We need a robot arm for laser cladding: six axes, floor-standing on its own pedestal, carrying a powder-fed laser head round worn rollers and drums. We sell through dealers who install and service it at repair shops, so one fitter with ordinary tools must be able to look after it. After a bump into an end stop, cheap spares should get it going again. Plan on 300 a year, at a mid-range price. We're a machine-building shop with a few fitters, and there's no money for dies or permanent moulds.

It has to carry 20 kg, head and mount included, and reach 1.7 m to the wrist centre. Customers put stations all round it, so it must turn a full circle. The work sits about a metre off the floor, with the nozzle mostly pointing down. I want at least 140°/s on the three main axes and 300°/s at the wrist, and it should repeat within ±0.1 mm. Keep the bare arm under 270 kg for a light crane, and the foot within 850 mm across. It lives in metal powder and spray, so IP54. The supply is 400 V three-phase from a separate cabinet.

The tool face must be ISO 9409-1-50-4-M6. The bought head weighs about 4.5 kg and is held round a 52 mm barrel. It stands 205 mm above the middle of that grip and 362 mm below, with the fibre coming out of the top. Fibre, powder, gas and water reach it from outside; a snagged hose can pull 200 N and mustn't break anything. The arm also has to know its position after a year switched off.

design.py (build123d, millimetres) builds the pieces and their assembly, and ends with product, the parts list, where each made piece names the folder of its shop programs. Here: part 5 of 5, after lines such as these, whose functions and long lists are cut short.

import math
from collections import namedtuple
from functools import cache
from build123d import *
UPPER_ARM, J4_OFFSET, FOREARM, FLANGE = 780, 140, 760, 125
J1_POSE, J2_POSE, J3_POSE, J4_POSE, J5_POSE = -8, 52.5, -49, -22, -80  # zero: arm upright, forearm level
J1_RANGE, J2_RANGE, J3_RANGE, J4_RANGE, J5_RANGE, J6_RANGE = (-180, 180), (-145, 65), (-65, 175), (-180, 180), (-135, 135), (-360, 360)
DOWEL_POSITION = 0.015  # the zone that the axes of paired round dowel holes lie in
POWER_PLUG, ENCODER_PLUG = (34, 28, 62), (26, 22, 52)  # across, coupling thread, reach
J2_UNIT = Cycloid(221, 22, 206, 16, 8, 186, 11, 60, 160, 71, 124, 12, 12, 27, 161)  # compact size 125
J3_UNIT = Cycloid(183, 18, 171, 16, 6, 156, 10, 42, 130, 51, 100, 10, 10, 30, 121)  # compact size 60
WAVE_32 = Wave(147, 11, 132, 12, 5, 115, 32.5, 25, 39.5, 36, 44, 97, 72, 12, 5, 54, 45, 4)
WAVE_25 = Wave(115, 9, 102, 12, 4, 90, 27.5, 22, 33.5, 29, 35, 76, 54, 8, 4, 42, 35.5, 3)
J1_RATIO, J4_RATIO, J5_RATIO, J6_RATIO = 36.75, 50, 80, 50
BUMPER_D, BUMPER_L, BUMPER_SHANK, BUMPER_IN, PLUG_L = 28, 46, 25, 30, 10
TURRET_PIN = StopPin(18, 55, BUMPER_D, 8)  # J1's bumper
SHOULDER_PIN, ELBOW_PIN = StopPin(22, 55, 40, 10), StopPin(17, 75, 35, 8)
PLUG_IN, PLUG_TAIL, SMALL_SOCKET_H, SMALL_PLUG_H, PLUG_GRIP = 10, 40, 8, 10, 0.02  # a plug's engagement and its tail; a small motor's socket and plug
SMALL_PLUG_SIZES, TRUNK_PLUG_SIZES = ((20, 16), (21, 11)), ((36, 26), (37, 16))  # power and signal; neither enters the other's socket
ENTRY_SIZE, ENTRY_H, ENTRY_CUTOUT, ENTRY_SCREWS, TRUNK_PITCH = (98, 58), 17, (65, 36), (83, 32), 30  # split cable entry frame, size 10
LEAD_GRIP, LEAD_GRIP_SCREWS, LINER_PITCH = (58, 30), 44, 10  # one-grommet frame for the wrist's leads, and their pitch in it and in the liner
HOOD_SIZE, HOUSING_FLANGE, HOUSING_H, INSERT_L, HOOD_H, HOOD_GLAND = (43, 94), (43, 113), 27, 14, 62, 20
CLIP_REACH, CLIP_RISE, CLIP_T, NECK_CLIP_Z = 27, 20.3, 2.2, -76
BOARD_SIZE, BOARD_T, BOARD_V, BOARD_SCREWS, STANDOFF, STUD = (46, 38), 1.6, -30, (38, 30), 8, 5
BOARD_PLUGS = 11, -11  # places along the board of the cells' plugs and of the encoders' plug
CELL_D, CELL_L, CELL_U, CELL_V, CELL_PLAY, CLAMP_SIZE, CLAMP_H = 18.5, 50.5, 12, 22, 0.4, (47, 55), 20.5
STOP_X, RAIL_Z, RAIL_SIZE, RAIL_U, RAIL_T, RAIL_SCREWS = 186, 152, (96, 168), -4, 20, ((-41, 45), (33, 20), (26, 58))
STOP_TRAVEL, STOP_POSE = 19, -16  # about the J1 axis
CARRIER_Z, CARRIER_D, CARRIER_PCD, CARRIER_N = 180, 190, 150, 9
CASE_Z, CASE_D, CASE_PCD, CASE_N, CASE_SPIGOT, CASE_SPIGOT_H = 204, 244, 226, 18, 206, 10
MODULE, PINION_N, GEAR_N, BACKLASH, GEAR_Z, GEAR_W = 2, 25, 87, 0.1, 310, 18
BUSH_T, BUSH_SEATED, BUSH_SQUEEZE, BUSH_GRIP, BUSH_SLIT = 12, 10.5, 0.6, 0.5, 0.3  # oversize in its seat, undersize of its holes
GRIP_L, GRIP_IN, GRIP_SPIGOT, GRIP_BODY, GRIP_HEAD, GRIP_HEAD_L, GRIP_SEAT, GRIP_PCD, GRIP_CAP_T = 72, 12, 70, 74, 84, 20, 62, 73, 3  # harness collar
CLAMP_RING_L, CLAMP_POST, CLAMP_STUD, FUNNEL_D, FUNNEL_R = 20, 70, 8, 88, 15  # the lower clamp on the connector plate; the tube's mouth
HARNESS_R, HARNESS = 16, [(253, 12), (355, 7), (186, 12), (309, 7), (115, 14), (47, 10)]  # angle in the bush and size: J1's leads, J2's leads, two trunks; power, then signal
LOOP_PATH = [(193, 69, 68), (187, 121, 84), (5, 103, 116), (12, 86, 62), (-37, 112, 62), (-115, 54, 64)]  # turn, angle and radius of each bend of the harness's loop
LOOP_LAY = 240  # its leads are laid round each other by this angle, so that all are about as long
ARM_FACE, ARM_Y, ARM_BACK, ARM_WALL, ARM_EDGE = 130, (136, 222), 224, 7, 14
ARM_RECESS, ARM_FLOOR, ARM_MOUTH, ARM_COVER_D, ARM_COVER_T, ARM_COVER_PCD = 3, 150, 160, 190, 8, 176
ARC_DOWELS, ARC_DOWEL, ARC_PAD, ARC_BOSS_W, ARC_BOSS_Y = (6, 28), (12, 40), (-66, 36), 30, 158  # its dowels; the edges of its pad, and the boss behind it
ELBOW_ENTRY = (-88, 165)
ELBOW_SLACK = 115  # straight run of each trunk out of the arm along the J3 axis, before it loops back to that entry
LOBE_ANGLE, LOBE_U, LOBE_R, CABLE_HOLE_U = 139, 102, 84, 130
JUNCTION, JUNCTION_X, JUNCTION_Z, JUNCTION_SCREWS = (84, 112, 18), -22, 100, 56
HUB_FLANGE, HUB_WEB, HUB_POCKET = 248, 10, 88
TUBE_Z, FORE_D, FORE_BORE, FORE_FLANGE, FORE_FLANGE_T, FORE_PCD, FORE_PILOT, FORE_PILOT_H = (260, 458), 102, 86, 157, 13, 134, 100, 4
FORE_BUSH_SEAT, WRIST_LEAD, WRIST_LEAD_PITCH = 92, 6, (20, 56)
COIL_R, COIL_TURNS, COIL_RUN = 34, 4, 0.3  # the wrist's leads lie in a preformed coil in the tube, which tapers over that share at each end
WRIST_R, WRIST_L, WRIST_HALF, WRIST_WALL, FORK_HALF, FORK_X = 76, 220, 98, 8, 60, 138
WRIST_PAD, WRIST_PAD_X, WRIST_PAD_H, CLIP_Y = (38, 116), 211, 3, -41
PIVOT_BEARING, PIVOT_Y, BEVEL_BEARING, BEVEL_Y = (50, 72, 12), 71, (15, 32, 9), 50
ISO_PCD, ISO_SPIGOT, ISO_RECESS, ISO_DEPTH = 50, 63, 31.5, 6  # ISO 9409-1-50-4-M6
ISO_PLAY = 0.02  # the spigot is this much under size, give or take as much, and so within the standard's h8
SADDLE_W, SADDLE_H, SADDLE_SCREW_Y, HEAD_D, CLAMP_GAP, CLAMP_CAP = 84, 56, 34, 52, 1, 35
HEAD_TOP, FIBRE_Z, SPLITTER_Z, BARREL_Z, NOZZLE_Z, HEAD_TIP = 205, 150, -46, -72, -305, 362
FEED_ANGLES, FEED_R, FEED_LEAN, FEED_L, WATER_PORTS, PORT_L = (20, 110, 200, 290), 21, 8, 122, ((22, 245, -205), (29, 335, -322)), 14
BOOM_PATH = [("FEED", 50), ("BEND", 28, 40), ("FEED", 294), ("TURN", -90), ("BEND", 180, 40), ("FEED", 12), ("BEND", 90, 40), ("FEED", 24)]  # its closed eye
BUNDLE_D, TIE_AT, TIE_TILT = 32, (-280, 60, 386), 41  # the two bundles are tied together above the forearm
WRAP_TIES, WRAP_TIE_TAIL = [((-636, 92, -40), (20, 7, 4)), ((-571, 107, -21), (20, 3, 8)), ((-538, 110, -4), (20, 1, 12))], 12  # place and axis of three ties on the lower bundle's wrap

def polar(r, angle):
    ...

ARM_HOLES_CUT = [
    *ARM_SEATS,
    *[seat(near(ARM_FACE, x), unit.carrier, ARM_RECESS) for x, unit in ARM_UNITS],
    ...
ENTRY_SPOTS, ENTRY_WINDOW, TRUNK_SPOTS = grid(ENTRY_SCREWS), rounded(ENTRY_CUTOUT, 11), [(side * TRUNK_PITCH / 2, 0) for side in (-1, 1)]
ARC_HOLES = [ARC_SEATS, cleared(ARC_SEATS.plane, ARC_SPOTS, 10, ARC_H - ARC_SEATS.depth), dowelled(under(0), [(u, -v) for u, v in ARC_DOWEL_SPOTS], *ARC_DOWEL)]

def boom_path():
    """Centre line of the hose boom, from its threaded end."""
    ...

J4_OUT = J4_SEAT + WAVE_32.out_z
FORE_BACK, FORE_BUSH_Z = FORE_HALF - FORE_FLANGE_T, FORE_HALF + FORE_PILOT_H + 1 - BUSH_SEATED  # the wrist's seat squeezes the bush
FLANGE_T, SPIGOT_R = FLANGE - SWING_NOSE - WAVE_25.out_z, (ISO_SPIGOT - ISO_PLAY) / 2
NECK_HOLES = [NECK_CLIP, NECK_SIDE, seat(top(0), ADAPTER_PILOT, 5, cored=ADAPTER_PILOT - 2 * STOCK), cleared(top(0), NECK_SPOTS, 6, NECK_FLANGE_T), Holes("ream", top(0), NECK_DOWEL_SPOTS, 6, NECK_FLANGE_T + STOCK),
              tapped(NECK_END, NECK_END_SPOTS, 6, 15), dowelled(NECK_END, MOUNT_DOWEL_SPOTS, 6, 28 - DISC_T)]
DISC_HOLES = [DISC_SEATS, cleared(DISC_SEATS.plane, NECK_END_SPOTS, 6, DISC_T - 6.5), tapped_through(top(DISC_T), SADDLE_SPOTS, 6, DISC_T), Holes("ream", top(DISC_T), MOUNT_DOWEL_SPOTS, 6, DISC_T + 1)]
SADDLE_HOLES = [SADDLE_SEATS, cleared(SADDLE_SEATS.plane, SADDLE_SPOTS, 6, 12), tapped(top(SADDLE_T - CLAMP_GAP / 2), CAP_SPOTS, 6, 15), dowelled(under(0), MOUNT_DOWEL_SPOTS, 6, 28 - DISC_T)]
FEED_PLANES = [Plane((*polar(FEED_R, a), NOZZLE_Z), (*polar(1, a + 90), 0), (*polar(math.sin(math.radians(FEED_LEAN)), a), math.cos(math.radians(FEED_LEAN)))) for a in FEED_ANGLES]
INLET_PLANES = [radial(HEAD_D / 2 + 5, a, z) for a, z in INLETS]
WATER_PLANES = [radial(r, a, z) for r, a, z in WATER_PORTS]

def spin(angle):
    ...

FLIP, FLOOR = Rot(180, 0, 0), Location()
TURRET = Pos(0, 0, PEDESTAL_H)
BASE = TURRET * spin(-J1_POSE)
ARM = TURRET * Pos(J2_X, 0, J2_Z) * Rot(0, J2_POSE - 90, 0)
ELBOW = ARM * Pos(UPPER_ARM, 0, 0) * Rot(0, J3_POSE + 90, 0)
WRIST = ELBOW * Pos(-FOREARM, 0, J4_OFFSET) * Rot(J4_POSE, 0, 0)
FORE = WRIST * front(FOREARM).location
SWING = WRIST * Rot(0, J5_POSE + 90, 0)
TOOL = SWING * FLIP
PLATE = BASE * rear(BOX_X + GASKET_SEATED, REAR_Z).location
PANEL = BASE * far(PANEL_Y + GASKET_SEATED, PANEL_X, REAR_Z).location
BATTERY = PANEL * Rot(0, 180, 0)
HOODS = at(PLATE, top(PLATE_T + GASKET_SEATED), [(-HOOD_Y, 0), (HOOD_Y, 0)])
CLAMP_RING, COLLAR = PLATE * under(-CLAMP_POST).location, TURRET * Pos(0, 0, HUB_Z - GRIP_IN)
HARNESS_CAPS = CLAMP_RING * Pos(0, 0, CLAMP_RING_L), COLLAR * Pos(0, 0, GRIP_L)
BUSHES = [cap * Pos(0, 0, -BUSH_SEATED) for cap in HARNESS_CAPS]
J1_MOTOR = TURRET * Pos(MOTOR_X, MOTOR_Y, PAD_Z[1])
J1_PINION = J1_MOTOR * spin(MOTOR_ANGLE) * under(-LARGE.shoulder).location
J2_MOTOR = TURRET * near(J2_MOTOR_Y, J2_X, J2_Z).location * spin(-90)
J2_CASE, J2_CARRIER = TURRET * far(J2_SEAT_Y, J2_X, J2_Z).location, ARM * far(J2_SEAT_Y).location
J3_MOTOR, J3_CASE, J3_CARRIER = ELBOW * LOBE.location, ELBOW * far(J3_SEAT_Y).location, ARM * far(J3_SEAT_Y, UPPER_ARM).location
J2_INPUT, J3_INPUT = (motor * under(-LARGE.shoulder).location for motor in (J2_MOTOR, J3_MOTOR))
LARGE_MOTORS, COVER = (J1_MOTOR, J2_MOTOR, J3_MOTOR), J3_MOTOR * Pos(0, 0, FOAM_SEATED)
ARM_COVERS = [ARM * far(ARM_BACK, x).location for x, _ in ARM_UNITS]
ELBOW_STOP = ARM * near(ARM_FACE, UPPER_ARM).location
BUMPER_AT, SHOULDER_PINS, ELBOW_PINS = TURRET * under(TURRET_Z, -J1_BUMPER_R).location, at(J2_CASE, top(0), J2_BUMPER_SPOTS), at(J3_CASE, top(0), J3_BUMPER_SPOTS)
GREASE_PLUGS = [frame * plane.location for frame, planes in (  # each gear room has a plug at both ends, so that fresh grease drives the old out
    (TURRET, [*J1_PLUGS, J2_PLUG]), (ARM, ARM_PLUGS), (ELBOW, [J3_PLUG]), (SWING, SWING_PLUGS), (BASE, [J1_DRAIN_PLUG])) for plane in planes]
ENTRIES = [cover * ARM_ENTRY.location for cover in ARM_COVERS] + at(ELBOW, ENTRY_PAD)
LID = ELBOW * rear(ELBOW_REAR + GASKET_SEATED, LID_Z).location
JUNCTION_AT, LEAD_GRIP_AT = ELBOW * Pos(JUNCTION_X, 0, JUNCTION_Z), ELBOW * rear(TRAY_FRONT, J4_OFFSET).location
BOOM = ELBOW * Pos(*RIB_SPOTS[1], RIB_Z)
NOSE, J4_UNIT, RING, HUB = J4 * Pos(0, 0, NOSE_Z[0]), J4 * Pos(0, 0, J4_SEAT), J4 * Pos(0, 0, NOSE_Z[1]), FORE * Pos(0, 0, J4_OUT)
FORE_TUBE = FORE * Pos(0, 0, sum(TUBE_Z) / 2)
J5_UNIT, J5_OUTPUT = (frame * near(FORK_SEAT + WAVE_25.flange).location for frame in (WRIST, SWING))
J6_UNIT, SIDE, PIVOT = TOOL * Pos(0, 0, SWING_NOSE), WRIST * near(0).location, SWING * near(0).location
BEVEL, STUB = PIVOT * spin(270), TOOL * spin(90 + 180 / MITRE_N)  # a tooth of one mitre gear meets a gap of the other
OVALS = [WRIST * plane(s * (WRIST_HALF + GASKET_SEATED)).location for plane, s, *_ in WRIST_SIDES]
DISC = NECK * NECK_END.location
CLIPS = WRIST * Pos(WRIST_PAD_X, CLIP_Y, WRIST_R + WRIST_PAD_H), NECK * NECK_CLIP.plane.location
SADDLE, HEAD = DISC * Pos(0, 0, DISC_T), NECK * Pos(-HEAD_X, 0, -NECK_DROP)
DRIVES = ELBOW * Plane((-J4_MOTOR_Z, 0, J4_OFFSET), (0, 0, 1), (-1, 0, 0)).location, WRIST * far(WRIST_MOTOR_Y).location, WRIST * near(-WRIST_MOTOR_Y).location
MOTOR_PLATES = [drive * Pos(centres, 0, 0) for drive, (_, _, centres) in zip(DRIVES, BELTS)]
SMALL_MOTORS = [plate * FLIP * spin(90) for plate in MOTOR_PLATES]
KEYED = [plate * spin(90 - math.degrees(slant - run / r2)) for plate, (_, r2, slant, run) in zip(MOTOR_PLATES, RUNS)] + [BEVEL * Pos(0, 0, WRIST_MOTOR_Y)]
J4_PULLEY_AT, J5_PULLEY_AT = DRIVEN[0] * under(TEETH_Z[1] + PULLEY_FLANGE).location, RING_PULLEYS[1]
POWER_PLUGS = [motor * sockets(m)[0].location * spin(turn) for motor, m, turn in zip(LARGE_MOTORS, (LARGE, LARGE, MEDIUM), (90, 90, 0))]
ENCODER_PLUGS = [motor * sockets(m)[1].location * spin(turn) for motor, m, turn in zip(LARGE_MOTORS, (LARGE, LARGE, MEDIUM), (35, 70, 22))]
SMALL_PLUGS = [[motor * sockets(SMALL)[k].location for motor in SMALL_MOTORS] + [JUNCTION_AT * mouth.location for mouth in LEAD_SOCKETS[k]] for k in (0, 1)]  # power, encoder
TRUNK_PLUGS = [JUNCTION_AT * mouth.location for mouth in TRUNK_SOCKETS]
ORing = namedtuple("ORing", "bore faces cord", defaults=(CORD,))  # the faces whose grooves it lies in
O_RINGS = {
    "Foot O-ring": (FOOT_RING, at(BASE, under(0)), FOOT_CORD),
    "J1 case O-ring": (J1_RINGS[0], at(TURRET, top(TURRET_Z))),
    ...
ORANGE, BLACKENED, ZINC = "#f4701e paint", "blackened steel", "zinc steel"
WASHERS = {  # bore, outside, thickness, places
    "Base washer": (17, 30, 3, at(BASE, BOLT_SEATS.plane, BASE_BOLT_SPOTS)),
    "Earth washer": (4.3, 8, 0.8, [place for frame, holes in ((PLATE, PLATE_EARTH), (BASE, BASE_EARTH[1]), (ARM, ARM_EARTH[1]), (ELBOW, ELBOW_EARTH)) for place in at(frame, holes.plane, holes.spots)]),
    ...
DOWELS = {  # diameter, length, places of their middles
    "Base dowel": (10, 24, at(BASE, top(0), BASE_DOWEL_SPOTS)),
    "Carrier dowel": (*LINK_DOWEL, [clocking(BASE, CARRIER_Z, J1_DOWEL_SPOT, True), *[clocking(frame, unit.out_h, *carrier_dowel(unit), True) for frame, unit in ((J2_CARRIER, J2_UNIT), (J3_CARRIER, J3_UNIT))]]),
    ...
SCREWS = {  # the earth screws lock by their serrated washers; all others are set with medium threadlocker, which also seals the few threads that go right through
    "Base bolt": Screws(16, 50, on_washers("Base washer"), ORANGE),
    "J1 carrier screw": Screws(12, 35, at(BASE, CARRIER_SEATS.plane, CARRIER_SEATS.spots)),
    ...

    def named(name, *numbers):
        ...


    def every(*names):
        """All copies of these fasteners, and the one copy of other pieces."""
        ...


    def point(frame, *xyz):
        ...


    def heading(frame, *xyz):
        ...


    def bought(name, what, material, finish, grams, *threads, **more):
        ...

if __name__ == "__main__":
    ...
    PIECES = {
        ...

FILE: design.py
        **bought("Mitre washer", "wide washer 4.3 x 15 x 1.25, steel", "steel", ZINC, 1.6), **bought("Mitre shim", "shim ring 12 x 18 x 0.5, steel, DIN 988", "steel", "bright steel", 0.6),
        **bought("Post seal", "bonded sealing washer 5.7 x 9 x 1 for M5", "steel", ZINC, 0.25), **bought("Cover seal", "bonded sealing washer 6.7 x 10 x 1 for M6", "steel", ZINC, 0.3),
        **bought("Input gear seal", "bonded sealing washer 6.7 x 10 x 1 for M6", "steel", ZINC, 0.3),
        **{name: {"bought": "ORING {0.bore}x{0.cord}".format(ORing(*sizes))} for name, sizes in O_RINGS.items()},
        **{name: {"bought": f"{'ISO7380' if s.button else 'ISO4762'} M{s.d}x{s.length}", "finish": s.finish} for name, s in SCREWS.items()},
    }

    def motor(size, n):
        return [f"{size} {part}-{n}" for part in ("stator", "brake", "encoder")]

    def small_plugs(*numbers):
        return named("Small plug", *numbers) + named("Small encoder plug", *numbers)

    def earthed(n):
        return [f"Earth washer-{n}", f"Earth screw-{n}"]

    def entry(n):
        return named("Cable entry", n) + named("Entry screw", *range(4 * n - 3, 4 * n + 1))

    def small_drive(n):
        """What stands still of a small motor on its plate."""
        return motor("Small", n) + named("Motor plate", n) + small_plugs(n) + named("Small motor screw", *range(4 * n - 3, 4 * n + 1)) + named("Plate washer", 2 * n - 1, 2 * n)

    def pulley(n):
        return [f"{name}-{n}" for name in ("Keyed pulley", "Pulley cap", "Pulley cap screw")]

    def mitre(n):
        return [f"Mitre {name}-{n}" for name in ("shim", "key", "gear", "washer", "screw")]

    BODIES = {
        "base": every("Base"),
        "stop block": every("Stop slider", "Stop block"),
        "turret": every("Turret", "Rating plate", "Bumper", "Turret buffer", "Harness collar", "J1 reducer case", "J1 case O-ring", "J1 case screw", "J1 bearing outer ring", "J1 seal", "J2 seal", "J2 reducer case", "J2 case O-ring", "J2 case screw")
        + motor("Large", 1) + motor("Large", 2) + named("Motor screw", *range(1, 9)) + [f"{name}-{n}" for name in ("Motor O-ring", "Power plug", "Encoder plug") for n in (1, 2)]
        + named("Shoulder pin", 1, 2) + named("Shoulder buffer", 1, 2) + named("Grease plug", 1, 2, 3) + ["Cable bush-2", "Harness cap-2"] + named("Harness cap screw", 5, 6, 7, 8),
        "centre gear": every("J1 reducer input", "Centre gear", "Centre gear screw", "J1 bearing inner ring"),
        "J1 rotor": every("Large rotor", "Pinion", "Pinion washer", "Pinion screw"),
        "J2 rotor": ["Large rotor-2", "J2 reducer input-1", "Input gear seal-1", "Input gear screw-1"],
        "upper arm": every("Upper arm", "J2 reducer carrier", "J2 carrier O-ring", "J2 carrier screw", "J3 reducer carrier", "J3 carrier O-ring", "J3 carrier screw", "Elbow stop", "Elbow stop screw",
                           "Stop dowel", "Arm cover screw") + named("Carrier dowel", 2, 3) + named("Arm cover", 1, 2) + entry(1) + entry(2) + earthed(3) + named("Grease plug", 4, 5),
        "elbow": every("Elbow housing", "J3 reducer case", "J3 case O-ring", "J3 case screw", "J3 seal", "J3 bearing outer ring", "Cover gasket", "Elbow cover", "Cover seal", "Elbow cover screw", "Lid gasket", "Elbow lid", "Lid screw",
                       "Junction bracket", "Bracket screw", "Junction block", "Junction screw", "Lead grip", "Lead grip screw",
                       "Hose boom", "Boom nut", "J4 nose", "Tab screw", "J4 reducer housing", "J4 housing screw", "J4 plate screw", "J4 belt", "Seal ring", "J4 seal", "Long ring screw", "Short ring screw")
        + motor("Medium", 1) + named("Motor screw", 9, 10, 11, 12) + [f"{name}-3" for name in ("Motor O-ring", "Power plug", "Encoder plug")] + named("Cover post", 1, 2, 3) + entry(3) + earthed(4)
        + named("Elbow pin", 1, 2) + named("Elbow buffer", 1, 2) + named("Grease plug", 6) + every("Nose dowel", "Nose diamond dowel", "Power trunk plug", "Signal trunk plug") + small_plugs(4, 5, 6, 7) + named("Plate spacer", 1, 2) + small_drive(1),
        "J3 rotor": ["Medium rotor-1", "J3 reducer input-1", "Input gear seal-2", "Input gear screw-2", "J3 bearing inner ring-1"],
        "J4 input": every("J4 reducer input", "J4 pulley", "J4 pulley screw"),
        "J4 rotor": named("Small rotor", 1) + pulley(1),
        "forearm": every("J4 reducer output", "J4 hub", "Hub screw", "Cable liner", "Liner screw", "Forearm tube", "Forearm bush", "Tube screw", "Wrist body", "Oval cover screw", "J5 reducer housing",
                         "J5 housing screw", "Side piece", "Side piece screw", "Pivot bearing outer ring", "Pivot seal", "Wrist plate screw", "J5 belt", "J6 belt", "Tube dowel")
        + named("Output dowel", 1) + named("Oval gasket", 1, 2) + named("Oval cover", 1, 2) + named("Hose clip", 1) + named("Clip screw", 1) + small_drive(2) + small_drive(3),
        "J5 input": every("J5 reducer input", "J5 pulley", "J5 pulley screw"),
        "J5 rotor": named("Small rotor", 2) + pulley(2),
        "swinging housing": every("Swinging housing", "J5 reducer output", "Output washer", "J5 output screw", "Trunnion", "Trunnion screw", "Pivot bearing inner ring", "Bevel seal", "J6 reducer housing", "J6 housing screw")
        + named("Bevel bearing outer ring", 1, 2) + named("Grease plug", 7, 8) + named("Output dowel", 2),
        "bevel shaft": every("Bevel shaft", "Bevel spacer", "Pulley key") + named("Bevel bearing inner ring", 1, 2) + pulley(4) + mitre(1),
        "J6 input": every("J6 reducer input", "Bevel stub", "Stub screw") + mitre(2),
        "J6 rotor": named("Small rotor", 3) + pulley(3),
        "tool": every("J6 reducer output", "Tool flange", "Flange screw", "Flange dowel", "Tool adapter", "Adapter screw", "Gooseneck", "Gooseneck screw", "Disc mount", "Disc screw", "Head saddle", "Saddle screw",
                      "Head cap", "Head cap screw", "Head optics", "Fibre connector", "Head barrel", "Head nozzle", "Neck dowel", "Mount dowel")
        + named("Output dowel", 3) + named("Powder tube", 1, 2, 3, 4) + named("Hose clip", 2) + named("Clip screw", 2),
    }

    def hinge(name, on, moves, frame, z=0, limits=None, pose=0, way=(0, 0, 1)):
        return {"name": name, "type": "hinge", "on": on, "moves": moves, "at": point(frame, *(z * w for w in way)), "axis": heading(frame, *way), **({"range": [limit - pose for limit in limits]} if limits else {})}

    JOINTS = [  # J1 to J3 have buffered pins just beyond their ranges; J4 to J6 are limited by the controller alone
        hinge("J1", "base", "turret", TURRET, CASE_Z + 30, J1_RANGE, J1_POSE),
        hinge("J2", "turret", "upper arm", J2_CASE, J2_UNIT.flange, J2_RANGE, J2_POSE),
        hinge("J3", "upper arm", "elbow", J3_CASE, J3_UNIT.flange, J3_RANGE, J3_POSE),
        hinge("J4", "elbow", "forearm", J4_UNIT * FLIP, -WAVE_32.flange, J4_RANGE, J4_POSE),
        hinge("J5", "forearm", "swinging housing", SWING, 0, J5_RANGE, J5_POSE, (0, 1, 0)),
        hinge("J6", "swinging housing", "tool", J6_UNIT, WAVE_25.flange, J6_RANGE),
        hinge("centre gear", "turret", "centre gear", TURRET, GEAR_Z),
        hinge("J1 rotor", "turret", "J1 rotor", J1_MOTOR),
        hinge("J2 rotor", "turret", "J2 rotor", J2_INPUT),
        hinge("J3 rotor", "elbow", "J3 rotor", J3_INPUT),
        hinge("J4 input", "elbow", "J4 input", J4_UNIT * FLIP),
        hinge("J4 rotor", "elbow", "J4 rotor", SMALL_MOTORS[0]),
        hinge("J5 input", "forearm", "J5 input", J5_UNIT * FLIP),
        hinge("J5 rotor", "forearm", "J5 rotor", MOTOR_PLATES[1]),
        hinge("J6 input", "swinging housing", "J6 input", J6_UNIT),
        hinge("bevel shaft", "swinging housing", "bevel shaft", BEVEL, PIVOT_Y),
        hinge("J6 rotor", "forearm", "J6 rotor", MOTOR_PLATES[2]),
        hinge("stop block", "base", "stop block", BASE, RAIL_Z + RAIL_T / 2, (-STOP_TRAVEL, STOP_TRAVEL), STOP_POSE),  # it has no pivot, but slides in the rail's curved slot
    ]
    COUPLES = [
        {"follows": "centre gear", "drive": "J1", "ratio": -J1_RATIO, "between": every("J1 reducer input", "J1 reducer case"), "unit": True},
        {"follows": "J1 rotor", "drive": "centre gear", "ratio": -GEAR_N / PINION_N, "between": every("Pinion", "Centre gear")},
        {"follows": "J2 rotor", "drive": "J2", "ratio": J2_UNIT.ratio, "between": every("J2 reducer input", "J2 reducer carrier"), "unit": True},
        {"follows": "J3 rotor", "drive": "J3", "ratio": -J3_UNIT.ratio, "between": every("J3 reducer input", "J3 reducer carrier"), "unit": True},
        {"follows": "J4 input", "drive": "J4", "ratio": -J4_RATIO, "between": every("J4 reducer input", "J4 reducer output"), "unit": True},
        {"follows": "J4 rotor", "drive": "J4 input", "between": ["Keyed pulley-1", "J4 pulley-1"], "belt": "J4 belt-1"},
        {"follows": "J5 input", "drive": "J5", "ratio": -J5_RATIO, "between": every("J5 reducer input", "J5 reducer output"), "unit": True},
        {"follows": "J5 rotor", "drive": "J5 input", "between": ["Keyed pulley-2", "J5 pulley-1"], "belt": "J5 belt-1"},
        {"follows": "J6 input", "drive": "J6", "ratio": -J6_RATIO, "between": every("J6 reducer input", "J6 reducer output"), "unit": True},
        {"follows": "bevel shaft", "drive": "J6 input", "ratio": -1, "between": named("Mitre gear", 1, 2)},
        {"follows": "J6 rotor", "drive": "bevel shaft", "between": named("Keyed pulley", 3, 4), "belt": "J6 belt-1"},  # its motor also turns by J5's angle, which the controller takes out
    ]
    JOINS = [  # plain dowels, keys and seals are drawn at their nominal size, without the oversize that they are sold with
        ["Pedestal shell-1", "Pedestal foot-1", "weld"], ["Pedestal top-1", "Pedestal shell-1", "weld"],
        *[[f"{piece}-{n}", f"{host}-1", "press"] for piece, hosts in {
            "Base dowel": ["Pedestal top"] * 2, "Carrier dowel": ["Base", "J2 reducer carrier", "J3 reducer carrier"], "Stop dowel": ["Upper arm"] * 2, "Nose dowel": ["Elbow housing"], "Nose diamond dowel": ["Elbow housing"],
            "Output dowel": ["J4 hub", "Swinging housing", "Tool flange"], "Tube dowel": ["J4 hub", "Wrist body"], "Flange dowel": ["Tool flange"], "Neck dowel": ["Tool adapter"], "Mount dowel": ["Gooseneck"] * 2,
            "Cable tube": ["Base"], "Cable funnel": ["Cable tube"], "Harness collar": ["Turret"], "Cable bush": ["Harness ring", "Harness collar"], "Forearm bush": ["Forearm tube"],
            "Stop block": ["Stop slider"], "Bumper": ["Turret"], "Shoulder pin": ["Turret"] * 2, "Elbow pin": ["Elbow housing"] * 2,
            "J1 seal": ["Turret"], "J2 seal": ["Turret"], "J3 seal": ["Elbow housing"], "J4 seal": ["Seal ring"], "Pivot seal": ["Side piece"], "Bevel seal": ["Trunnion"],
            "J1 bearing inner ring": ["Centre gear"], "J3 bearing outer ring": ["Elbow housing"], "Pivot bearing inner ring": ["Trunnion"], "Bevel bearing inner ring": ["Bevel shaft"] * 2,  # their other rings slide
            "Pulley key": ["Bevel shaft"], "Mitre key": ["Bevel shaft", "Bevel stub"], "Power trunk plug": ["Junction block"], "Signal trunk plug": ["Junction block"],
        }.items() for n, host in enumerate(hosts, 1)],
        ["Turret buffer-1", "Bumper-1", "press"], *[[f"{joint} buffer-{n}", f"{joint} pin-{n}", "press"] for joint in ("Shoulder", "Elbow") for n in (1, 2)],
        *[[f"{plug}-{n}", f"{host}-{n}" if n < 4 else "Junction block-1", "press"] for plug, host in (("Small plug", "Small stator"), ("Small encoder plug", "Small encoder")) for n in range(1, 8)],  # they slide in and latch
        ["Cover gasket-1", "Elbow cover-1", "glue"], ["Rating plate-1", "Turret-1", "glue"],
        ["Head cap-1", "Head optics-1", "clamp"],
        *[[eye, "Pedestal top-1", "rests"] for eye in named("Lifting eye", 1, 2, 3, 4)],  # they lie loose; screwed into the turret's four pads, they lift the folded arm
    ]

    # ------------------------------------------------------------ order of assembly
    def put(names, frame=None, travel=60, way=(0, 0, 1)):
        """These copies come in along the frame's z, or another way in it."""
        names = every(names) if isinstance(names, str) and names[0] != "@" else [names] if isinstance(names, str) else names
        return {"put": names, **({"from": heading(frame, *way), "travel": travel} if frame else {})}

    def screw_in(name, *numbers):
        numbers = numbers or range(1, len(SCREWS[name].places) + 1)
        return put(named(name, *numbers), SCREWS[name].places[numbers[0] - 1], SCREWS[name].length + 2)

    def slip_in(name, frame, *numbers, reach=60):
        """Screws or washers that come in from the side, toward the frame's axis, and then go home."""
        places, travel = (SCREWS[name].places, SCREWS[name].length + 2) if name in SCREWS else (WASHERS[name][3], 10)
        steps = []
        for n in numbers:
            place = places[n - 1]
            x, y, _ = (frame.inverse() * place).position
            steps.append({"put": named(name, n), "path": [[round(travel * v, 3) for v in heading(place, 0, 0, 1)], [round(reach * v, 3) for v in heading(frame, x, y, 0)]]})
        return steps

    def through_window(names):
        """These copies come in through the window of the elbow's lid, and go down to their place."""
        return {"put": names, "path": [[round(travel * v, 3) for v in heading(ELBOW, *way)] for travel, way in ((40, (0, 0, 1)), (175, (1, 0, 0)))]}

    def group(name, frame, travel, *steps, way=(0, 0, 1)):
        return [{"group": name, "steps": list(steps)}, put(f"@{name}", frame, travel, way)]

    def reducer(joint, *parts):
        return [f"{joint} reducer {part}-1" for part in parts]

    DOWN = (0, 0, -1)

    def large_motor(n, size, copy, frame, *gear):
        return [*group(f"J{n} motor", frame, 240, put(motor(size, copy) + named(f"{size} rotor", copy)), put(named("Motor O-ring", n), frame, 70, DOWN), *gear),
                four("Motor screw", n), put(named("Power plug", n), POWER_PLUGS[n - 1], 14), put(named("Encoder plug", n), ENCODER_PLUGS[n - 1], 14)]

    def small_motor(n):
        plate = MOTOR_PLATES[n - 1]
        return [put(motor("Small", n) + named("Small rotor", n)), put(named("Motor plate", n), plate, 40), four("Small motor screw", n),
                put(small_plugs(n), SMALL_PLUGS[0][n - 1], 10), put(named("Keyed pulley", n), plate, 30)]

    def pulley_cap(n):
        return [put(named("Pulley cap", n), KEYED[n - 1], 10), screw_in("Pulley cap screw", n)]

    def mitre_gear(n, frame):
        return [put(named("Mitre shim", n), frame, 20, DOWN), put(named("Mitre key", n), frame, 8, (1, 0, 0)), put(named("Mitre gear", n), frame, 25, DOWN), put(named("Mitre washer", n), frame, 12, DOWN), screw_in("Mitre screw", n)]

    def bevel_bearing(n):
        return [f"Bevel bearing {side} ring-{n}" for side in ("inner", "outer")]

    def stop_pins(joint, pin, frame):
        return [put(named(f"{joint} pin", 1, 2), frame, pin.seat + 2), put(named(f"{joint} buffer", 1, 2), frame, BUMPER_L)]

    def four(name, n):
        return screw_in(name, *range(4 * n - 3, 4 * n + 1))

    def cable_entry(n):
        return [put(named("Cable entry", n), ENTRIES[n - 1], 10), four("Entry screw", n)]

    def harness_clamp(n):
        return [put(named("Cable bush", n), HARNESS_CAPS[n - 1], 15), put(named("Harness cap", n), HARNESS_CAPS[n - 1], 10), four("Harness cap screw", n)]

    def earth(n):
        return [put(named("Earth washer", n), WASHERS["Earth washer"][3][n - 1], 20), screw_in("Earth screw", n)]

    def pins(name, *numbers, way=(0, 0, 1)):
        d, length, places = DOWELS[name]
        numbers = numbers or range(1, len(places) + 1)
        return put(named(name, *numbers), places[numbers[0] - 1], length / 2 + 2, way)

    def grease_plugs(*numbers):
        return [put(named("Grease plug", n), GREASE_PLUGS[n - 1], 14) for n in numbers]

    WAVE_PARTS = "housing", "output", "input"
    ORDER = [  # the machined joints of J4, the forearm and the wrist are laid on flange sealant; the harness is laid in with its plugs on, before its bushes and entries close
        put("Pedestal foot"), put("Pedestal shell", FLOOR), put("Pedestal top", FLOOR), pins("Base dowel"),

        *group("first axis", FLOOR, 60,
               put("Turret"), put("Rating plate", J2_MOTOR, 25), put("Bumper", BUMPER_AT, TURRET_PIN.seat + 2), put("Turret buffer", BUMPER_AT, BUMPER_L), *stop_pins("Shoulder", SHOULDER_PIN, J2_CASE), put("Harness collar", FLOOR, 15), put("J1 seal", FLOOR, 100, DOWN),
               *group("J1 reducer", FLOOR, 100, put(reducer("J1", "case", "carrier", "input")),
                      put("Centre gear", FLOOR, 20), screw_in("Centre gear screw"), put(every("J1 bearing inner ring", "J1 bearing outer ring"), FLOOR, 15),
                      put("J1 case O-ring", FLOOR, 90), put("J1 carrier O-ring", FLOOR, 10, DOWN), way=DOWN),
               screw_in("J1 case screw"),
               *group("base", FLOOR, 200, put("Base"), put("Cable tube", FLOOR, 40), put("Cable funnel", FLOOR, 165, DOWN), pins("Carrier dowel", 1, way=DOWN), put("Stop slider", FLOOR, 20), put("Stop rail", FLOOR, 80),
                      screw_in("Rail screw"), put("Stop block", FLOOR, 60), way=DOWN),
               screw_in("J1 carrier screw"), *harness_clamp(2), *earth(2), put("Plate gasket", PLATE, 10),
               *group("connectors", PLATE, 200, put("Connector plate"), *earth(1),  # they are wired outside the base, on the slack of the harness's loop
                      *group("lower clamp", CLAMP_RING, 20, put("Harness ring"), put(named("Clamp post", 1, 2), PLATE, CLAMP_STUD + 2), *harness_clamp(1)), put("Post seal", PLATE, 10), screw_in("Post screw"),
                      put(named("Connector gasket", 1, 2), PLATE, 10), *[put([f"Connector {part}-{n}" for part in ("housing", "hood")], PLATE, 25) for n in (1, 2)], screw_in("Connector screw")),
               screw_in("Connector plate screw"), put("Foot O-ring", FLOOR, 10, DOWN)),  # the loop is dressed and greased through the open foot
        *slip_in("Base washer", BASE, 1, 2, 3, 4, reach=200), *slip_in("Base bolt", BASE, 1, 2, 3, 4, reach=200), put("Panel gasket", PANEL, 10),
        *group("batteries", PANEL, 40, put("Battery panel"), put(named("Standoff", 1, 2, 3, 4), BATTERY, 8), put("Battery board", BATTERY, 10), screw_in("Board screw"), put(named("Cell", 1, 2), BATTERY, 20),
               put("Cell clamp", BATTERY, 20), screw_in("Cell clamp screw")),
        screw_in("Panel screw"),
        *large_motor(1, "Large", 1, J1_MOTOR, put("Pinion", J1_PINION), put("Pinion washer", J1_PINION, 15), screw_in("Pinion screw")), *grease_plugs(9, 1, 2),
        put("J2 seal", J2_CASE, 70),
        *group("J2 reducer", J2_CASE, 30, put(reducer("J2", "case", "carrier")), put("J2 case O-ring", J2_CASE, 20, DOWN), put("J2 carrier O-ring", J2_CASE, 10), pins("Carrier dowel", 2, way=DOWN)), screw_in("J2 case screw"),
        *group("upper arm", J2_CASE, 70, put("Upper arm"), pins("Stop dowel"), put("Elbow stop", ELBOW_STOP, 15), screw_in("Elbow stop screw")),
        screw_in("J2 carrier screw"),
        *large_motor(2, "Large", 2, J2_MOTOR, put("J2 reducer input", J2_INPUT), put(named("Input gear seal", 1), J2_INPUT, 80), screw_in("Input gear screw", 1)),
        *group("elbow", J3_MOTOR, 70, put("Elbow housing"), *stop_pins("Elbow", ELBOW_PIN, J3_CASE), pins("Nose dowel"), pins("Nose diamond dowel", way=DOWN), put(every("J3 bearing inner ring", "J3 bearing outer ring"), J3_CASE, 40), put("J3 seal", J3_CASE, 30),
               *group("J3 reducer", J3_CASE, 30, put(reducer("J3", "case", "carrier")), put("J3 case O-ring", J3_CASE, 20, DOWN), put("J3 carrier O-ring", J3_CASE, 10), pins("Carrier dowel", 3, way=DOWN)), screw_in("J3 case screw")),
        screw_in("J3 carrier screw"),
        *large_motor(3, "Medium", 1, J3_MOTOR, put("J3 reducer input", J3_INPUT), put(named("Input gear seal", 2), J3_INPUT, 160), screw_in("Input gear screw", 2)),
        {"group": "junction", "steps": [put("Junction bracket"), put("Junction block", JUNCTION_AT, 30), screw_in("Junction screw")]},
        through_window(["@junction"]), screw_in("Bracket screw"),
        *group("J4 cartridge", NOSE, 220, put("J4 nose"), put(reducer("J4", *WAVE_PARTS), NOSE), screw_in("J4 housing screw"), put("J4 pulley", J4_PULLEY_AT, 15), screw_in("J4 pulley screw"),
               put(named("Plate spacer", 1, 2), J4_PULLEY_AT, 10),  # the belt comes on the motor's pulley, under its cap, and slides over the J4 pulley's open side
               *group("J4 motor", SMALL_MOTORS[0], 40, *small_motor(1), put("J4 belt", DRIVES[0], 20), *pulley_cap(1)), put(named("Plate washer", 1, 2), J4_PULLEY_AT, 10), screw_in("J4 plate screw")),
        screw_in("Tab screw"), put("Seal ring", NOSE, 30), screw_in("Long ring screw"), screw_in("Short ring screw"), put("J4 seal", NOSE, 20),
        *group("J4 hub", NOSE, 30, put("J4 hub"), pins("Output dowel", 1, way=DOWN), pins("Tube dowel", 1, way=DOWN)), screw_in("Hub screw"), put("Cable liner", NOSE, 140), screw_in("Liner screw"),
        put("Forearm tube", NOSE, 15), *slip_in("Tube screw", FORE, *range(1, 9)), put("Forearm bush", NOSE, 15),  # the tube's screws face each other, and take an offset driver
        *group("wrist", NOSE, 15, put("Wrist body"), pins("Tube dowel", 2, way=DOWN), put("Swinging housing", SWING, 160, DOWN), pins("Output dowel", 2, way=DOWN),
               put(reducer("J5", *WAVE_PARTS), DRIVES[1], 50), screw_in("J5 housing screw"), put("Output washer", PIVOT, 20), screw_in("J5 output screw"),
               *group("J6 reducer", J6_UNIT, 90, put(reducer("J6", *WAVE_PARTS)), put("Bevel stub", STUB, 10, DOWN), screw_in("Stub screw"), *mitre_gear(2, STUB)), screw_in("J6 housing screw"),
               *group("trunnion", PIVOT, 95, put("Trunnion"), *group("bevel shaft", PIVOT, 85, put("Bevel shaft"), put(bevel_bearing(1), PIVOT, 75), put("Bevel spacer", PIVOT, 75), way=DOWN),
                      put(bevel_bearing(2), PIVOT, 40), put("Bevel seal", PIVOT, 30, DOWN), put("Pulley key", BEVEL, 8, (1, 0, 0)), *mitre_gear(1, BEVEL)), screw_in("Trunnion screw"),
               *group("side piece", PIVOT, 65, put("Side piece"), put(every("Pivot bearing inner ring", "Pivot bearing outer ring"), PIVOT, 25, DOWN), put("Pivot seal", PIVOT, 12, DOWN)), screw_in("Side piece screw"),  # a sleeve presses the inner ring home
               put(named("Keyed pulley", 4), PIVOT, 30), put("J5 pulley", J5_PULLEY_AT, 15), screw_in("J5 pulley screw"),
               *group("J5 motor", DRIVES[1], 180, *small_motor(2)), put(named("Plate washer", 3, 4), DRIVES[1], 10), screw_in("Wrist plate screw", 1, 2), put("J5 belt", DRIVES[1], 20), *pulley_cap(2),
               *group("J6 motor", DRIVES[2], 180, *small_motor(3)), put(named("Plate washer", 5, 6), DRIVES[2], 10), screw_in("Wrist plate screw", 3, 4), put("J6 belt", DRIVES[2], 20), *pulley_cap(3), *pulley_cap(4),
               *grease_plugs(7, 8)),
        *slip_in("Tube screw", FORE, *range(9, 17)),
        *[step for n, cover in enumerate(OVALS, 1) for step in (put(named("Oval gasket", n), cover, 35), put(named("Oval cover", n), cover, 35), four("Oval cover screw", n))],
        put(named("Cover post", 1, 2, 3), J3_MOTOR, 15), *group("elbow cover", COVER, 215, put("Elbow cover"), put("Cover gasket", COVER, 10, DOWN)), put("Cover seal", COVER, 45), screw_in("Elbow cover screw"),
        put("Lead grip", LID, 175), screw_in("Lead grip screw"), through_window(small_plugs(6, 7) + every("Signal trunk plug")), through_window(small_plugs(4, 5) + every("Power trunk plug")), *earth(4),
        put("Lid gasket", LID, 10), put("Elbow lid", LID, 20), screw_in("Lid screw"),
        *grease_plugs(3, 4, 5, 6), *earth(3), put(named("Arm cover", 1, 2), ARM_COVERS[0], 10), screw_in("Arm cover screw"), *cable_entry(1), *cable_entry(2), *cable_entry(3),
        *group("boom", BOOM, 30, put("Hose boom"), put("Boom nut", BOOM, 45, DOWN)),
        *group("tool flange", TOOL, 10, put("Tool flange"), pins("Output dowel", 3, way=DOWN), pins("Flange dowel", way=DOWN)), screw_in("Flange screw"), put("Tool adapter", TOOL, 15), screw_in("Adapter screw"), pins("Neck dowel"), put("Gooseneck", TOOL, 10), screw_in("Gooseneck screw"),
        pins("Mount dowel"), put("Disc mount", DISC, 22), screw_in("Disc screw"), put("Head saddle", DISC, 12), screw_in("Saddle screw"),
        put(every("Head optics", "Fibre connector", "Head barrel", "Head nozzle") + named("Powder tube", 1, 2, 3, 4), DISC, 40), put("Head cap", DISC, 40), screw_in("Head cap screw"),
        *[step for n, clip in enumerate(CLIPS, 1) for step in (put(named("Hose clip", n), clip, 10), screw_in("Clip screw", n))], put(named("Lifting eye", 1, 2, 3, 4), FLOOR, 20),
    ]

    # ------------------------------------------------------------ cables
    # Supply, all from the controller's cabinet, whose two-channel stop circuit cuts the drives, drops the brakes and shuts the laser:
    #   drives 1 to 6, up to 400 V three-phase: J1 and J2 7 A (16 A peak), J3 4 A (12 A), J4 to J6 1.4 A (4.2 A); power connector, 2.5 and 0.75 mm2 cores
    #   24 V 5 A, switched by each drive's brake output: J1 to J3 0.8 A, J4 to J6 0.3 A; two cores in each power lead
    #   5 V 0.2 A and RS-485 from each drive's encoder input; signal connector, shielded pairs
    #   3.6 V 0.2 mA from the battery board, which keeps the encoders' turn count; signal connector
    # The cabinet fuses each drive and the 24 V; each cell has a resettable fuse on the battery board.
    # J1 and J2 have a power and an encoder lead of their own; two trunks carry J3 to J6 to the junction block.
    # Earth goes to the connector plate, the base, the upper arm and the elbow housing by wires and screws of their own, and to the other links by the power leads' earth cores.
    # The leads are torsion cable. Those of the base go down through the J1 tube by their connector modules, and the trunks go through the arm by their plugs.
    def cable(d, *runs, finish="black rubber"):
        """Each run is a body, a frame and points in it; a point of six numbers also has the cable's direction."""
        return {"d": d, "finish": finish, "through": [[body, point(frame, *p[:3]), *([heading(frame, *p[3:])] if p[3:] else [])] for body, frame, *points in runs for p in points]}

    def along(curve, step):
        """Every so many points of a close row, each with the row's direction."""
        return [(*curve[k], *(curve[k + 1] - curve[k - 1])) for k in range(step, len(curve) - 1, step)]

    def eased(share):
        return math.sin(min(share, 1) * math.pi / 2) ** 2

    def slack_loop():
        """Places along the harness, a degree of bend apart, from the lower clamp once round the base's cone and up into the funnel."""
        place, twist, share = HARNESS_CAPS[0] * Pos(0, 0, GRIP_CAP_T), 0, 0
        for turn, angle, radius in LOOP_PATH:
            centre, twist = place * spin(turn) * Pos(radius, 0, 0), twist - turn
            for bent in range(1, angle + 1):
                place, share = centre * Rot(0, bent, 0) * Pos(-radius, 0, 0), share + radius / sum(a * r for _, a, r in LOOP_PATH)
                yield place * spin(twist + LOOP_LAY * eased(share))

    def harness(n, module, *runs, **finish):
        """From its module in the power or the signal connector through both bushes, and on.
        It is free for 1 m between them, so J1 twists it by 180 degrees a metre; the loop also lets the connector plate come out 200 mm with its clamp."""
        angle, d = HARNESS[n]
        x, y = polar(HARNESS_R, angle)
        bush = [(x, y, z, 0, 0, 1) for z in (0, BUSH_SEATED + GRIP_CAP_T)]
        loop = along([(place * Pos(x, y)).position for place in slack_loop()], 22)
        return cable(d, ("base", HOODS[n % 2], (*module, -INSERT_L, 0, 0, -1)), ("base", BUSHES[0], *bush), ("base", FLOOR, *loop), ("base", TURRET, (x, y, CARRIER_Z, 0, 0, 1)), ("turret", BUSHES[1], *bush), *runs, **finish)

    def into_plug(body, place, plug):
        return body, place, (PLUG_TAIL, 0, plug[2] - plug[0] / 2, -1, 0, 0)

    def into_small_plug(body, k, n, side):
        return body, SMALL_PLUGS[k][n], (0, side * SMALL_PLUG_SIZES[k][1] / 2, SMALL_PLUG_H / 2, 0, -side, 0)

    def junction(k, joint):
        """From the power (0) or the encoder plug (1) of that joint."""
        return "elbow", SMALL_PLUGS[k][joint], (0, 0, SMALL_PLUG_H, 0, 0, 1)

    def through_entry(body, n, k, way):
        return body, ENTRIES[n], *[(*TRUNK_SPOTS[k], z, 0, 0, way) for z in (0, ENTRY_H + 2)[::way]]

    def trunk(k, module, rise, drop):
        """From the turret into the arm along the J2 axis, out of it along the J3 axis, and down to its plug in the elbow.
        It is clamped untwisted at the middle of each joint's range, and its two loops are long enough for about 180 degrees a metre."""
        v, x, z, y = -TRUNK_SPOTS[k][0], ELBOW_ENTRY[0] + TRUNK_SPOTS[k][0], ELBOW_ENTRY[1], sum(ARM_Y) / 2 - 2
        return harness(4 + k, module, ("turret", TURRET, *rise), through_entry("upper arm", 0, k, -1),
                       ("upper arm", ARM, (17, y + 16, v), (60, y, v, 1, 0, 0), (UPPER_ARM - 60, y, v, 1, 0, 0), (UPPER_ARM - 17, y + 16, v)),
                       through_entry("upper arm", 1, k, 1), ("upper arm", ENTRIES[1], (*TRUNK_SPOTS[k], ENTRY_H + 2 + ELBOW_SLACK, 0, 0, 1)),
                       ("elbow", ELBOW * Pos(0, ARM_BACK + ELBOW_SLACK, 0), (x / 2, 130, z / 2), (x, 20, z, 0, -1, 0)), through_entry("elbow", 2, k, -1), ("elbow", ELBOW, *drop),
                       ("elbow", TRUNK_PLUGS[k], (0, 0, SMALL_PLUG_H, 0, 0, -1)))

    def coil(first, last, share):
        """A point of a wrist lead, that share of the way from its spot in the liner to its spot in the forearm's bush."""
        (r0, a0), (r1, a1) = ((math.hypot(u, v), math.degrees(math.atan2(v, u))) for u, v in (first, last))
        opened, closed, start = eased(share / COIL_RUN), 1 - eased((1 - share) / COIL_RUN), J4_OUT + HUB_WEB
        wound = 360 * COIL_TURNS * (share - math.sin(2 * math.pi * share) / (2 * math.pi))
        return Vector(*polar(r0 + (COIL_R - r0) * opened + (r1 - COIL_R) * closed, a0 + wound + (a1 - a0) * closed), start + (sum(TUBE_Z) / 2 + FORE_BUSH_Z - start) * share)

    def wrist_lead(k, joint, y, z, rise, *way):
        """Through the elbow's grip, the J4 liner and the forearm's bush, in the quarter that y and z name.
        It is free for 1 m between grip and bush, and J4 winds its coil or unwinds it by half a turn."""
        liner, bush = (-y * LINER_PITCH / 2, z * LINER_PITCH / 2), (-y * WRIST_LEAD_PITCH[0] / 2, z * WRIST_LEAD_PITCH[1] / 2)
        return cable(WRIST_LEAD, junction(k, joint), ("elbow", ELBOW, *rise), ("elbow", LEAD_GRIP_AT, *[(-liner[0], liner[1], h, 0, 0, -1) for h in (ENTRY_H + 1, 0)]),
                     ("forearm", FORE, (*coil(liner, bush, 0), 0, 0, 1), *along([coil(liner, bush, n / 400) for n in range(400)], 10)),
                     ("forearm", FORE_TUBE, *[(*bush, FORE_BUSH_Z + h, 0, 0, 1) for h in (0, BUSH_T)]), ("forearm", WRIST, *way), into_small_plug("forearm", k, joint - 4, -1))

    def earth_screw(body, n, *way, turn=0):
        """The wire's ring lies under the screw's head."""
        return body, WASHERS["Earth washer"][3][n - 1], (*polar(5, turn), 2.5, *way)

    def head_hose(d, y, z, way, port, length, finish):
        """From its place in the lower bundle's sleeve, beside the gooseneck's clip, to a port of the head."""
        return cable(d, ("tool", CLIPS[1], (-14, y - CLIP_REACH, CLIP_RISE + z, -1, 0, 0)), ("tool", HEAD, *way), ("tool", HEAD * port.location, (0, 0, length, 0, 0, -1)), finish=finish)

    EYE = BOOM * Pos(boom_path()[-2].arc_center) * Rot(0, BOOM_PATH[1][1], 0)
    TIE = ELBOW * Pos(TIE_AT) * Rot(0, TIE_TILT, 0)  # the bundles run along its z
    WRAP_TIES_AT = [ELBOW * Plane(spot, (z, 0, -x), (x, y, z)).location for spot, (x, y, z) in WRAP_TIES]
    RED, CLEAR_HOSE, EARTH_WIRE = "#d23a28 rubber", "#cfd2c8 plastic", "#9ab830 plastic"
    CABLES = [
        cable(20, ("base", HOODS[0], (0, 0, HOUSING_H + HOOD_H + HOOD_GLAND, 0, 0, 1)), ("base", FLOOR, (425, 18, 405), (445, 10, 200), (530, 0, 12, 1, 0, 0), (700, 0, 10, 1, 0, 0))),
        cable(16, ("base", HOODS[1], (0, 0, HOUSING_H + HOOD_H + HOOD_GLAND, 0, 0, 1)), ("base", FLOOR, (392, 95, 425), (405, 100, 200), (490, 90, 10, 1, 0, 0), (700, 60, 8, 1, 0, 0))),
        cable(3, ("base", HOODS[0], (-8, -34, -INSERT_L, 0, 0, -1)), ("base", PLATE, (-30, -40, -18)), earth_screw("base", 1, 0, 0, -1, turn=180), finish=EARTH_WIRE),
        cable(3, earth_screw("base", 1, 0, 0, 1), ("base", BASE, (159, -8, 21), (60, -15, 5), (25, -45, 4), (65, -65, 6), (172, -43, 47)), earth_screw("base", 2, 0, 0, -1), finish=EARTH_WIRE),  # long enough for the plate to come out
        cable(3, ("upper arm", ARM, (10, ARM_Y[1] - 16, TRUNK_PITCH / 2), (-18, ARM_FLOOR + 28, 8)), earth_screw("upper arm", 3, 0, 0, -1), finish=EARTH_WIRE),  # broken out of the power trunk
        cable(3, ("elbow", JUNCTION_AT, (37, 18, JUNCTION[2], 0, 0, 1)), ("elbow", ELBOW, (28, 26, 160), (52, 46, 205)), earth_screw("elbow", 4, 0, 1, 0, turn=-90), finish=EARTH_WIRE),
        *[cable(2, ("base", BATTERY, (u, CELL_V - CELL_L / 2, CELL_D / 2, 0, -1, 0), (u, -10, 15), (u, BOARD_V + BOARD_PLUGS[0], STANDOFF + BOARD_T, 0, 0, -1)), finish=RED) for u in (-CELL_U, CELL_U)],
        cable(3, ("base", BATTERY, (0, BOARD_V + BOARD_PLUGS[1], STANDOFF + BOARD_T, 0, 0, 1)), ("base", BASE, (163, 56, 117), (59, 72, 118), (25, 56, 110), (60, 37, 112), (165, 40, 117)), ("base", HOODS[1], (8, 32, -INSERT_L, 0, 0, 1))),
        harness(0, (9, 21), ("turret", TURRET, (27, -24, 483), (131, -10, 504)), into_plug("turret", POWER_PLUGS[0], POWER_PLUG)),
        harness(1, (-6, 0), ("turret", TURRET, (30, -5, 500), (110, -30, 540)), into_plug("turret", ENCODER_PLUGS[0], ENCODER_PLUG), finish="#3d5a2a rubber"),
        harness(2, (9, 0), ("turret", TURRET, (-30, -33, 478), (-57, -83, 471), (-71, -120, 398)), into_plug("turret", POWER_PLUGS[1], POWER_PLUG)),
        harness(3, (-6, 21), ("turret", TURRET, (-10, -12, 490), (-46, -60, 500), (-62, -150, 440)), into_plug("turret", ENCODER_PLUGS[1], ENCODER_PLUG), finish="#7f9a5a rubber"),
        trunk(0, (9, -21), ((-2, 69, 494, 1, 10, 2), (-10, 230, 450), (-80, 350, 480)), [(-88, 50, 171, 8, -8, 3), (-49, 35, 178, 25, 0, -1), (-14, 37, 162, 11, 1, -12)]),
        trunk(1, (-6, -21), ((20, 58, 479, 1, 10, 1), (14, 230, 425), (-60, 345, 435)), [(-65, 61, 164, 8, -11, -2), (-49, 43, 150, 5, -4, -8)]),
        wrist_lead(0, 5, 1, 1, [(-51, -7, 146), (-69, -5, 153)], (262, 12, 38), (225, 26, 43)),
        wrist_lead(1, 5, -1, 1, [(-51, -23, 146), (-71, -14, 153)], (262, -14, 38), (225, -40, 43)),
        wrist_lead(0, 6, -1, -1, [(-49, -40, 145), (-63, -28, 151), (-80, -10, 142)], (265, -18, -38)),
        wrist_lead(1, 6, 1, -1, [(-51, 10, 145), (-70, 6, 150), (-93, 5, 137)], (266, 22, -38)),
        cable(6, junction(0, 4), ("elbow", ELBOW, (-18, -5, 156), (-54, -24, 162), (-65, -37, 171)), into_small_plug("elbow", 0, 0, 1)),
        cable(6, junction(1, 4), ("elbow", ELBOW, (3, 0, 152), (7, -31, 167)), into_small_plug("elbow", 1, 0, 1)),
        cable(12, junction(0, 3), ("elbow", ELBOW, (-18, -53, 167, -20, -6, 18), (-67, -52, 179, -19, 6, -5), (-102, -36, 132, 0, 3, -19), (-96, -46, 95, 2, -7, -8)), ("elbow", J3_MOTOR, (CABLE_HOLE_U - 8, 0, -10, 0, 0, 1)), into_plug("elbow", POWER_PLUGS[2], POWER_PLUG)),
        cable(7, junction(1, 3), ("elbow", ELBOW, (-14, -28, 152), (-46, -32, 157), (-105, -33, 155), (-114, -50, 100)), ("elbow", J3_MOTOR, (CABLE_HOLE_U + 8, 9, -10, 0, 0, 1), (CABLE_HOLE_U - 8, 26, 85)), into_plug("elbow", ENCODER_PLUGS[2], ENCODER_PLUG)),
        cable(4, ("elbow", TIE, *[(u, v, 0) for u, v in ((0, -18), (16, -18), (34, 0), (16, 18), (-16, 18), (-34, 0), (-16, -18), (-2, -18))]), finish="white plastic"),
        # the fibre in its sleeve, over the wrist; with the head on, the cell's soft limits keep the wrist within the slack of this and the next bundle
        cable(BUNDLE_D, ("tool", HEAD, (0, 0, HEAD_TOP, 0, 0, 1)), ("forearm", WRIST, (-110, -25, 70), (20, CLIP_Y - CLIP_REACH, WRIST_R + 24, 1, 0, 0)), ("forearm", CLIPS[0], (0, -CLIP_REACH, CLIP_RISE, 1, 0, 0)),
              ("elbow", ELBOW, (-400, 10, 305)), ("elbow", TIE, (-BUNDLE_D / 2, 0, 0, 0, 0, 1)), ("elbow", EYE, (-130, 0, -45, 2, 0, 3), (0, 0, 24, 1, 0, 0)),
              ("base", FLOOR, (625, 150, 1690), (649, 150, 1280), (666, 150, 980), (698, 150, 718), (752, 150, 475), (867, 150, 271), (1150, 150, 16, 1, 0, 0))),
        # powder, shielding gas and water in one sleeve, under the wrist
        cable(BUNDLE_D, ("tool", CLIPS[1], *[(x, -CLIP_REACH, CLIP_RISE, 1, 0, 0) for x in (-14, 10)]), *[("elbow", tie, (0, 0, 0, 0, 0, 1)) for tie in WRAP_TIES_AT], ("elbow", ELBOW, (-414, 110, 107), (-336, 100, 245)),
              ("elbow", TIE, (BUNDLE_D / 2, 0, 0, 0, 0, 1)), ("elbow", ELBOW, (-120, 60, 540)), ("elbow", EYE, (0, 0, -14, 1, 0, 0)), ("base", FLOOR, (640, 190, 1690), (665, 190, 1280), (690, 190, 980), (745, 190, 690), (850, 190, 440), (1030, 190, 350), (1246, 190, 418))),
        *[cable(4, ("elbow", tie, *[(*polar(BUNDLE_D / 2 + 2, a), 0) for a in range(0, 360, 42)], (BUNDLE_D / 2 + WRAP_TIE_TAIL, 0, 0)), finish="black plastic") for tie in WRAP_TIES_AT],
        # the head's sensor lead
        cable(9, ("tool", HEAD, (0, -30, 60, 0, -0.3, 1), (5, -45, 130)), ("elbow", FLOOR, (-469, -200, 1409), (-282, -200, 1523), (-55, -170, 1625), (169, -120, 1754)), ("elbow", EYE, (0, -24, 5, 1, 0, 0)),
              ("base", FLOOR, (679, 100, 1602), (742, 100, 1237), (847, 100, 836), (987, 100, 565), (1196, 100, 333), (1500, 100, 5))),
        head_hose(8, -7, -5, ((88, 48, 150), (16, 44, 150), (-42, 32, 70), (-60, 28, -8)), INLET_PLANES[0], 8, "#efeccf plastic"),
        head_hose(6, -7, 6, ((88, 62, 130), (38, 62, 80), (28, 62, -20)), INLET_PLANES[1], 8, CLEAR_HOSE),
        head_hose(10, 7, -6, ((110, 45, 90), (116, 46, -10), (80, -10, -100), (25, -62, -180)), WATER_PLANES[0], PORT_L, CLEAR_HOSE),
        head_hose(10, 7, 6, ((114, 57, 90), (140, 52, -10), (148, 25, -122), (87, -5, -218)), WATER_PLANES[1], PORT_L, CLEAR_HOSE),
        *[cable(7, ("tool", HEAD * spin(a), (HEAD_D / 2 + 13, 0, SPLITTER_Z, 1, 0, -0.6), (48, 0, -110)), ("tool", HEAD * feed.location, (0, 0, FEED_L, 0, 0, -1)), finish=RED) for a, feed in zip(FEED_ANGLES, FEED_PLANES)],
    ]

    def close(patterns, d):
        """The reamed holes of that diameter, held to a close position."""
        return {"features": [{"at": list(h.plane.from_local_coords((*spot, -2))), "d": d, "size": "H7", "position": DOWEL_POSITION} for h in patterns if (h.kind, h.d) == ("ream", d) for spot in h.spots]}

    TOLERANCES = {"Upper arm": close(ARM_HOLES_CUT, ARC_DOWEL[0]), "Elbow stop": close(ARC_HOLES, ARC_DOWEL[0]),
                  "Gooseneck": close(NECK_HOLES[-1:], 6), "Disc mount": close(DISC_HOLES, 6), "Head saddle": close(SADDLE_HOLES, 6),
                  "Tool flange": {"features": [{"at": [-SPIGOT_R, 0, FLANGE_T - ISO_DEPTH / 2], "size": [-ISO_PLAY, ISO_PLAY]}]}}

    product = {
        "name": "Six-axis laser cladding arm",
        "yearly": 300,
        "pieces": PIECES,
        "bodies": BODIES,
        "joins": JOINS,
        "joints": JOINTS,
        "couples": COUPLES,
        "followers": [{"joint": "stop block", "between": ["Stop block-1", "Turret buffer-1"], "pushed": True}],
        "stops": [{"joint": "stop block", "at": side * STOP_TRAVEL - STOP_POSE, "between": every("Stop slider", "Stop rail")} for side in (-1, 1)],
        "drives": [  # each rating is the lesser of the reducer's own and what its motor gives through it; the arm works in a fenced, interlocked cell
            # the controller's ramps keep the tilting moments on J1 and J4 within their reducers' ratings
            {"joint": "J1", "by": ["Large stator-1", "Large rotor-1"], "rated": 970, "peak": 2200, "speed": 170, "brake": True},
            {"joint": "J2", "by": ["Large stator-2", "Large rotor-2"], "rated": 1225, "peak": 2950, "speed": 165, "brake": True},
            {"joint": "J3", "by": ["Medium stator-1", "Medium rotor-1"], "rated": 490, "peak": 1470, "speed": 170, "brake": True},
            {"joint": "J4", "by": ["Small stator-1", "Small rotor-1"], "rated": 62, "peak": 185, "speed": 360, "brake": True},
            {"joint": "J5", "by": ["Small stator-2", "Small rotor-2"], "rated": 63, "peak": 137, "speed": 360, "brake": True},
            {"joint": "J6", "by": ["Small stator-3", "Small rotor-3"], "rated": 39, "peak": 98, "speed": 600, "brake": True, "with": "J5"},
        ],
        "tools": [{"on": "Tool flange-1", "at": point(TOOL, 0, 0, FLANGE), "payload_kg": 20}],
        "tolerances": TOLERANCES,
        "cables": CABLES,
        "order": ORDER,
        "show": [
            {"move": {"J2": -6, "J3": 8, "J5": -2}, "seconds": 0.8},
            {"move": {"J1": 14, "J2": -6, "J3": 8, "J4": 10, "J6": 20}, "seconds": 1, "steady": True},
            {"move": {"J1": 95, "J2": -30, "J3": 42, "J4": 45, "J5": 25, "J6": 60}, "seconds": 1.4},
            {"move": {"J1": -88, "J2": -48, "J3": 40, "J4": -20, "J5": 5, "J6": -45}, "seconds": 1.8},
            {"move": {"J1": 0, "J2": 0, "J3": 0, "J4": 0, "J5": 0, "J6": 0}, "seconds": 1.4},
        ],
        "stands": False,
        "mounted": ["Pedestal foot-1"],
        "spec": {"grams": 220000 + 9000 + 100000, "volts": 400, "watts": 5000, "ip": 54,
                 "loads": [{"on": "Hose boom-1", "newtons": 200, "way": heading(BOOM, 1, 0, 0), "at": point(EYE, 0, 0, 40)}]},  # a snagged hose
    }
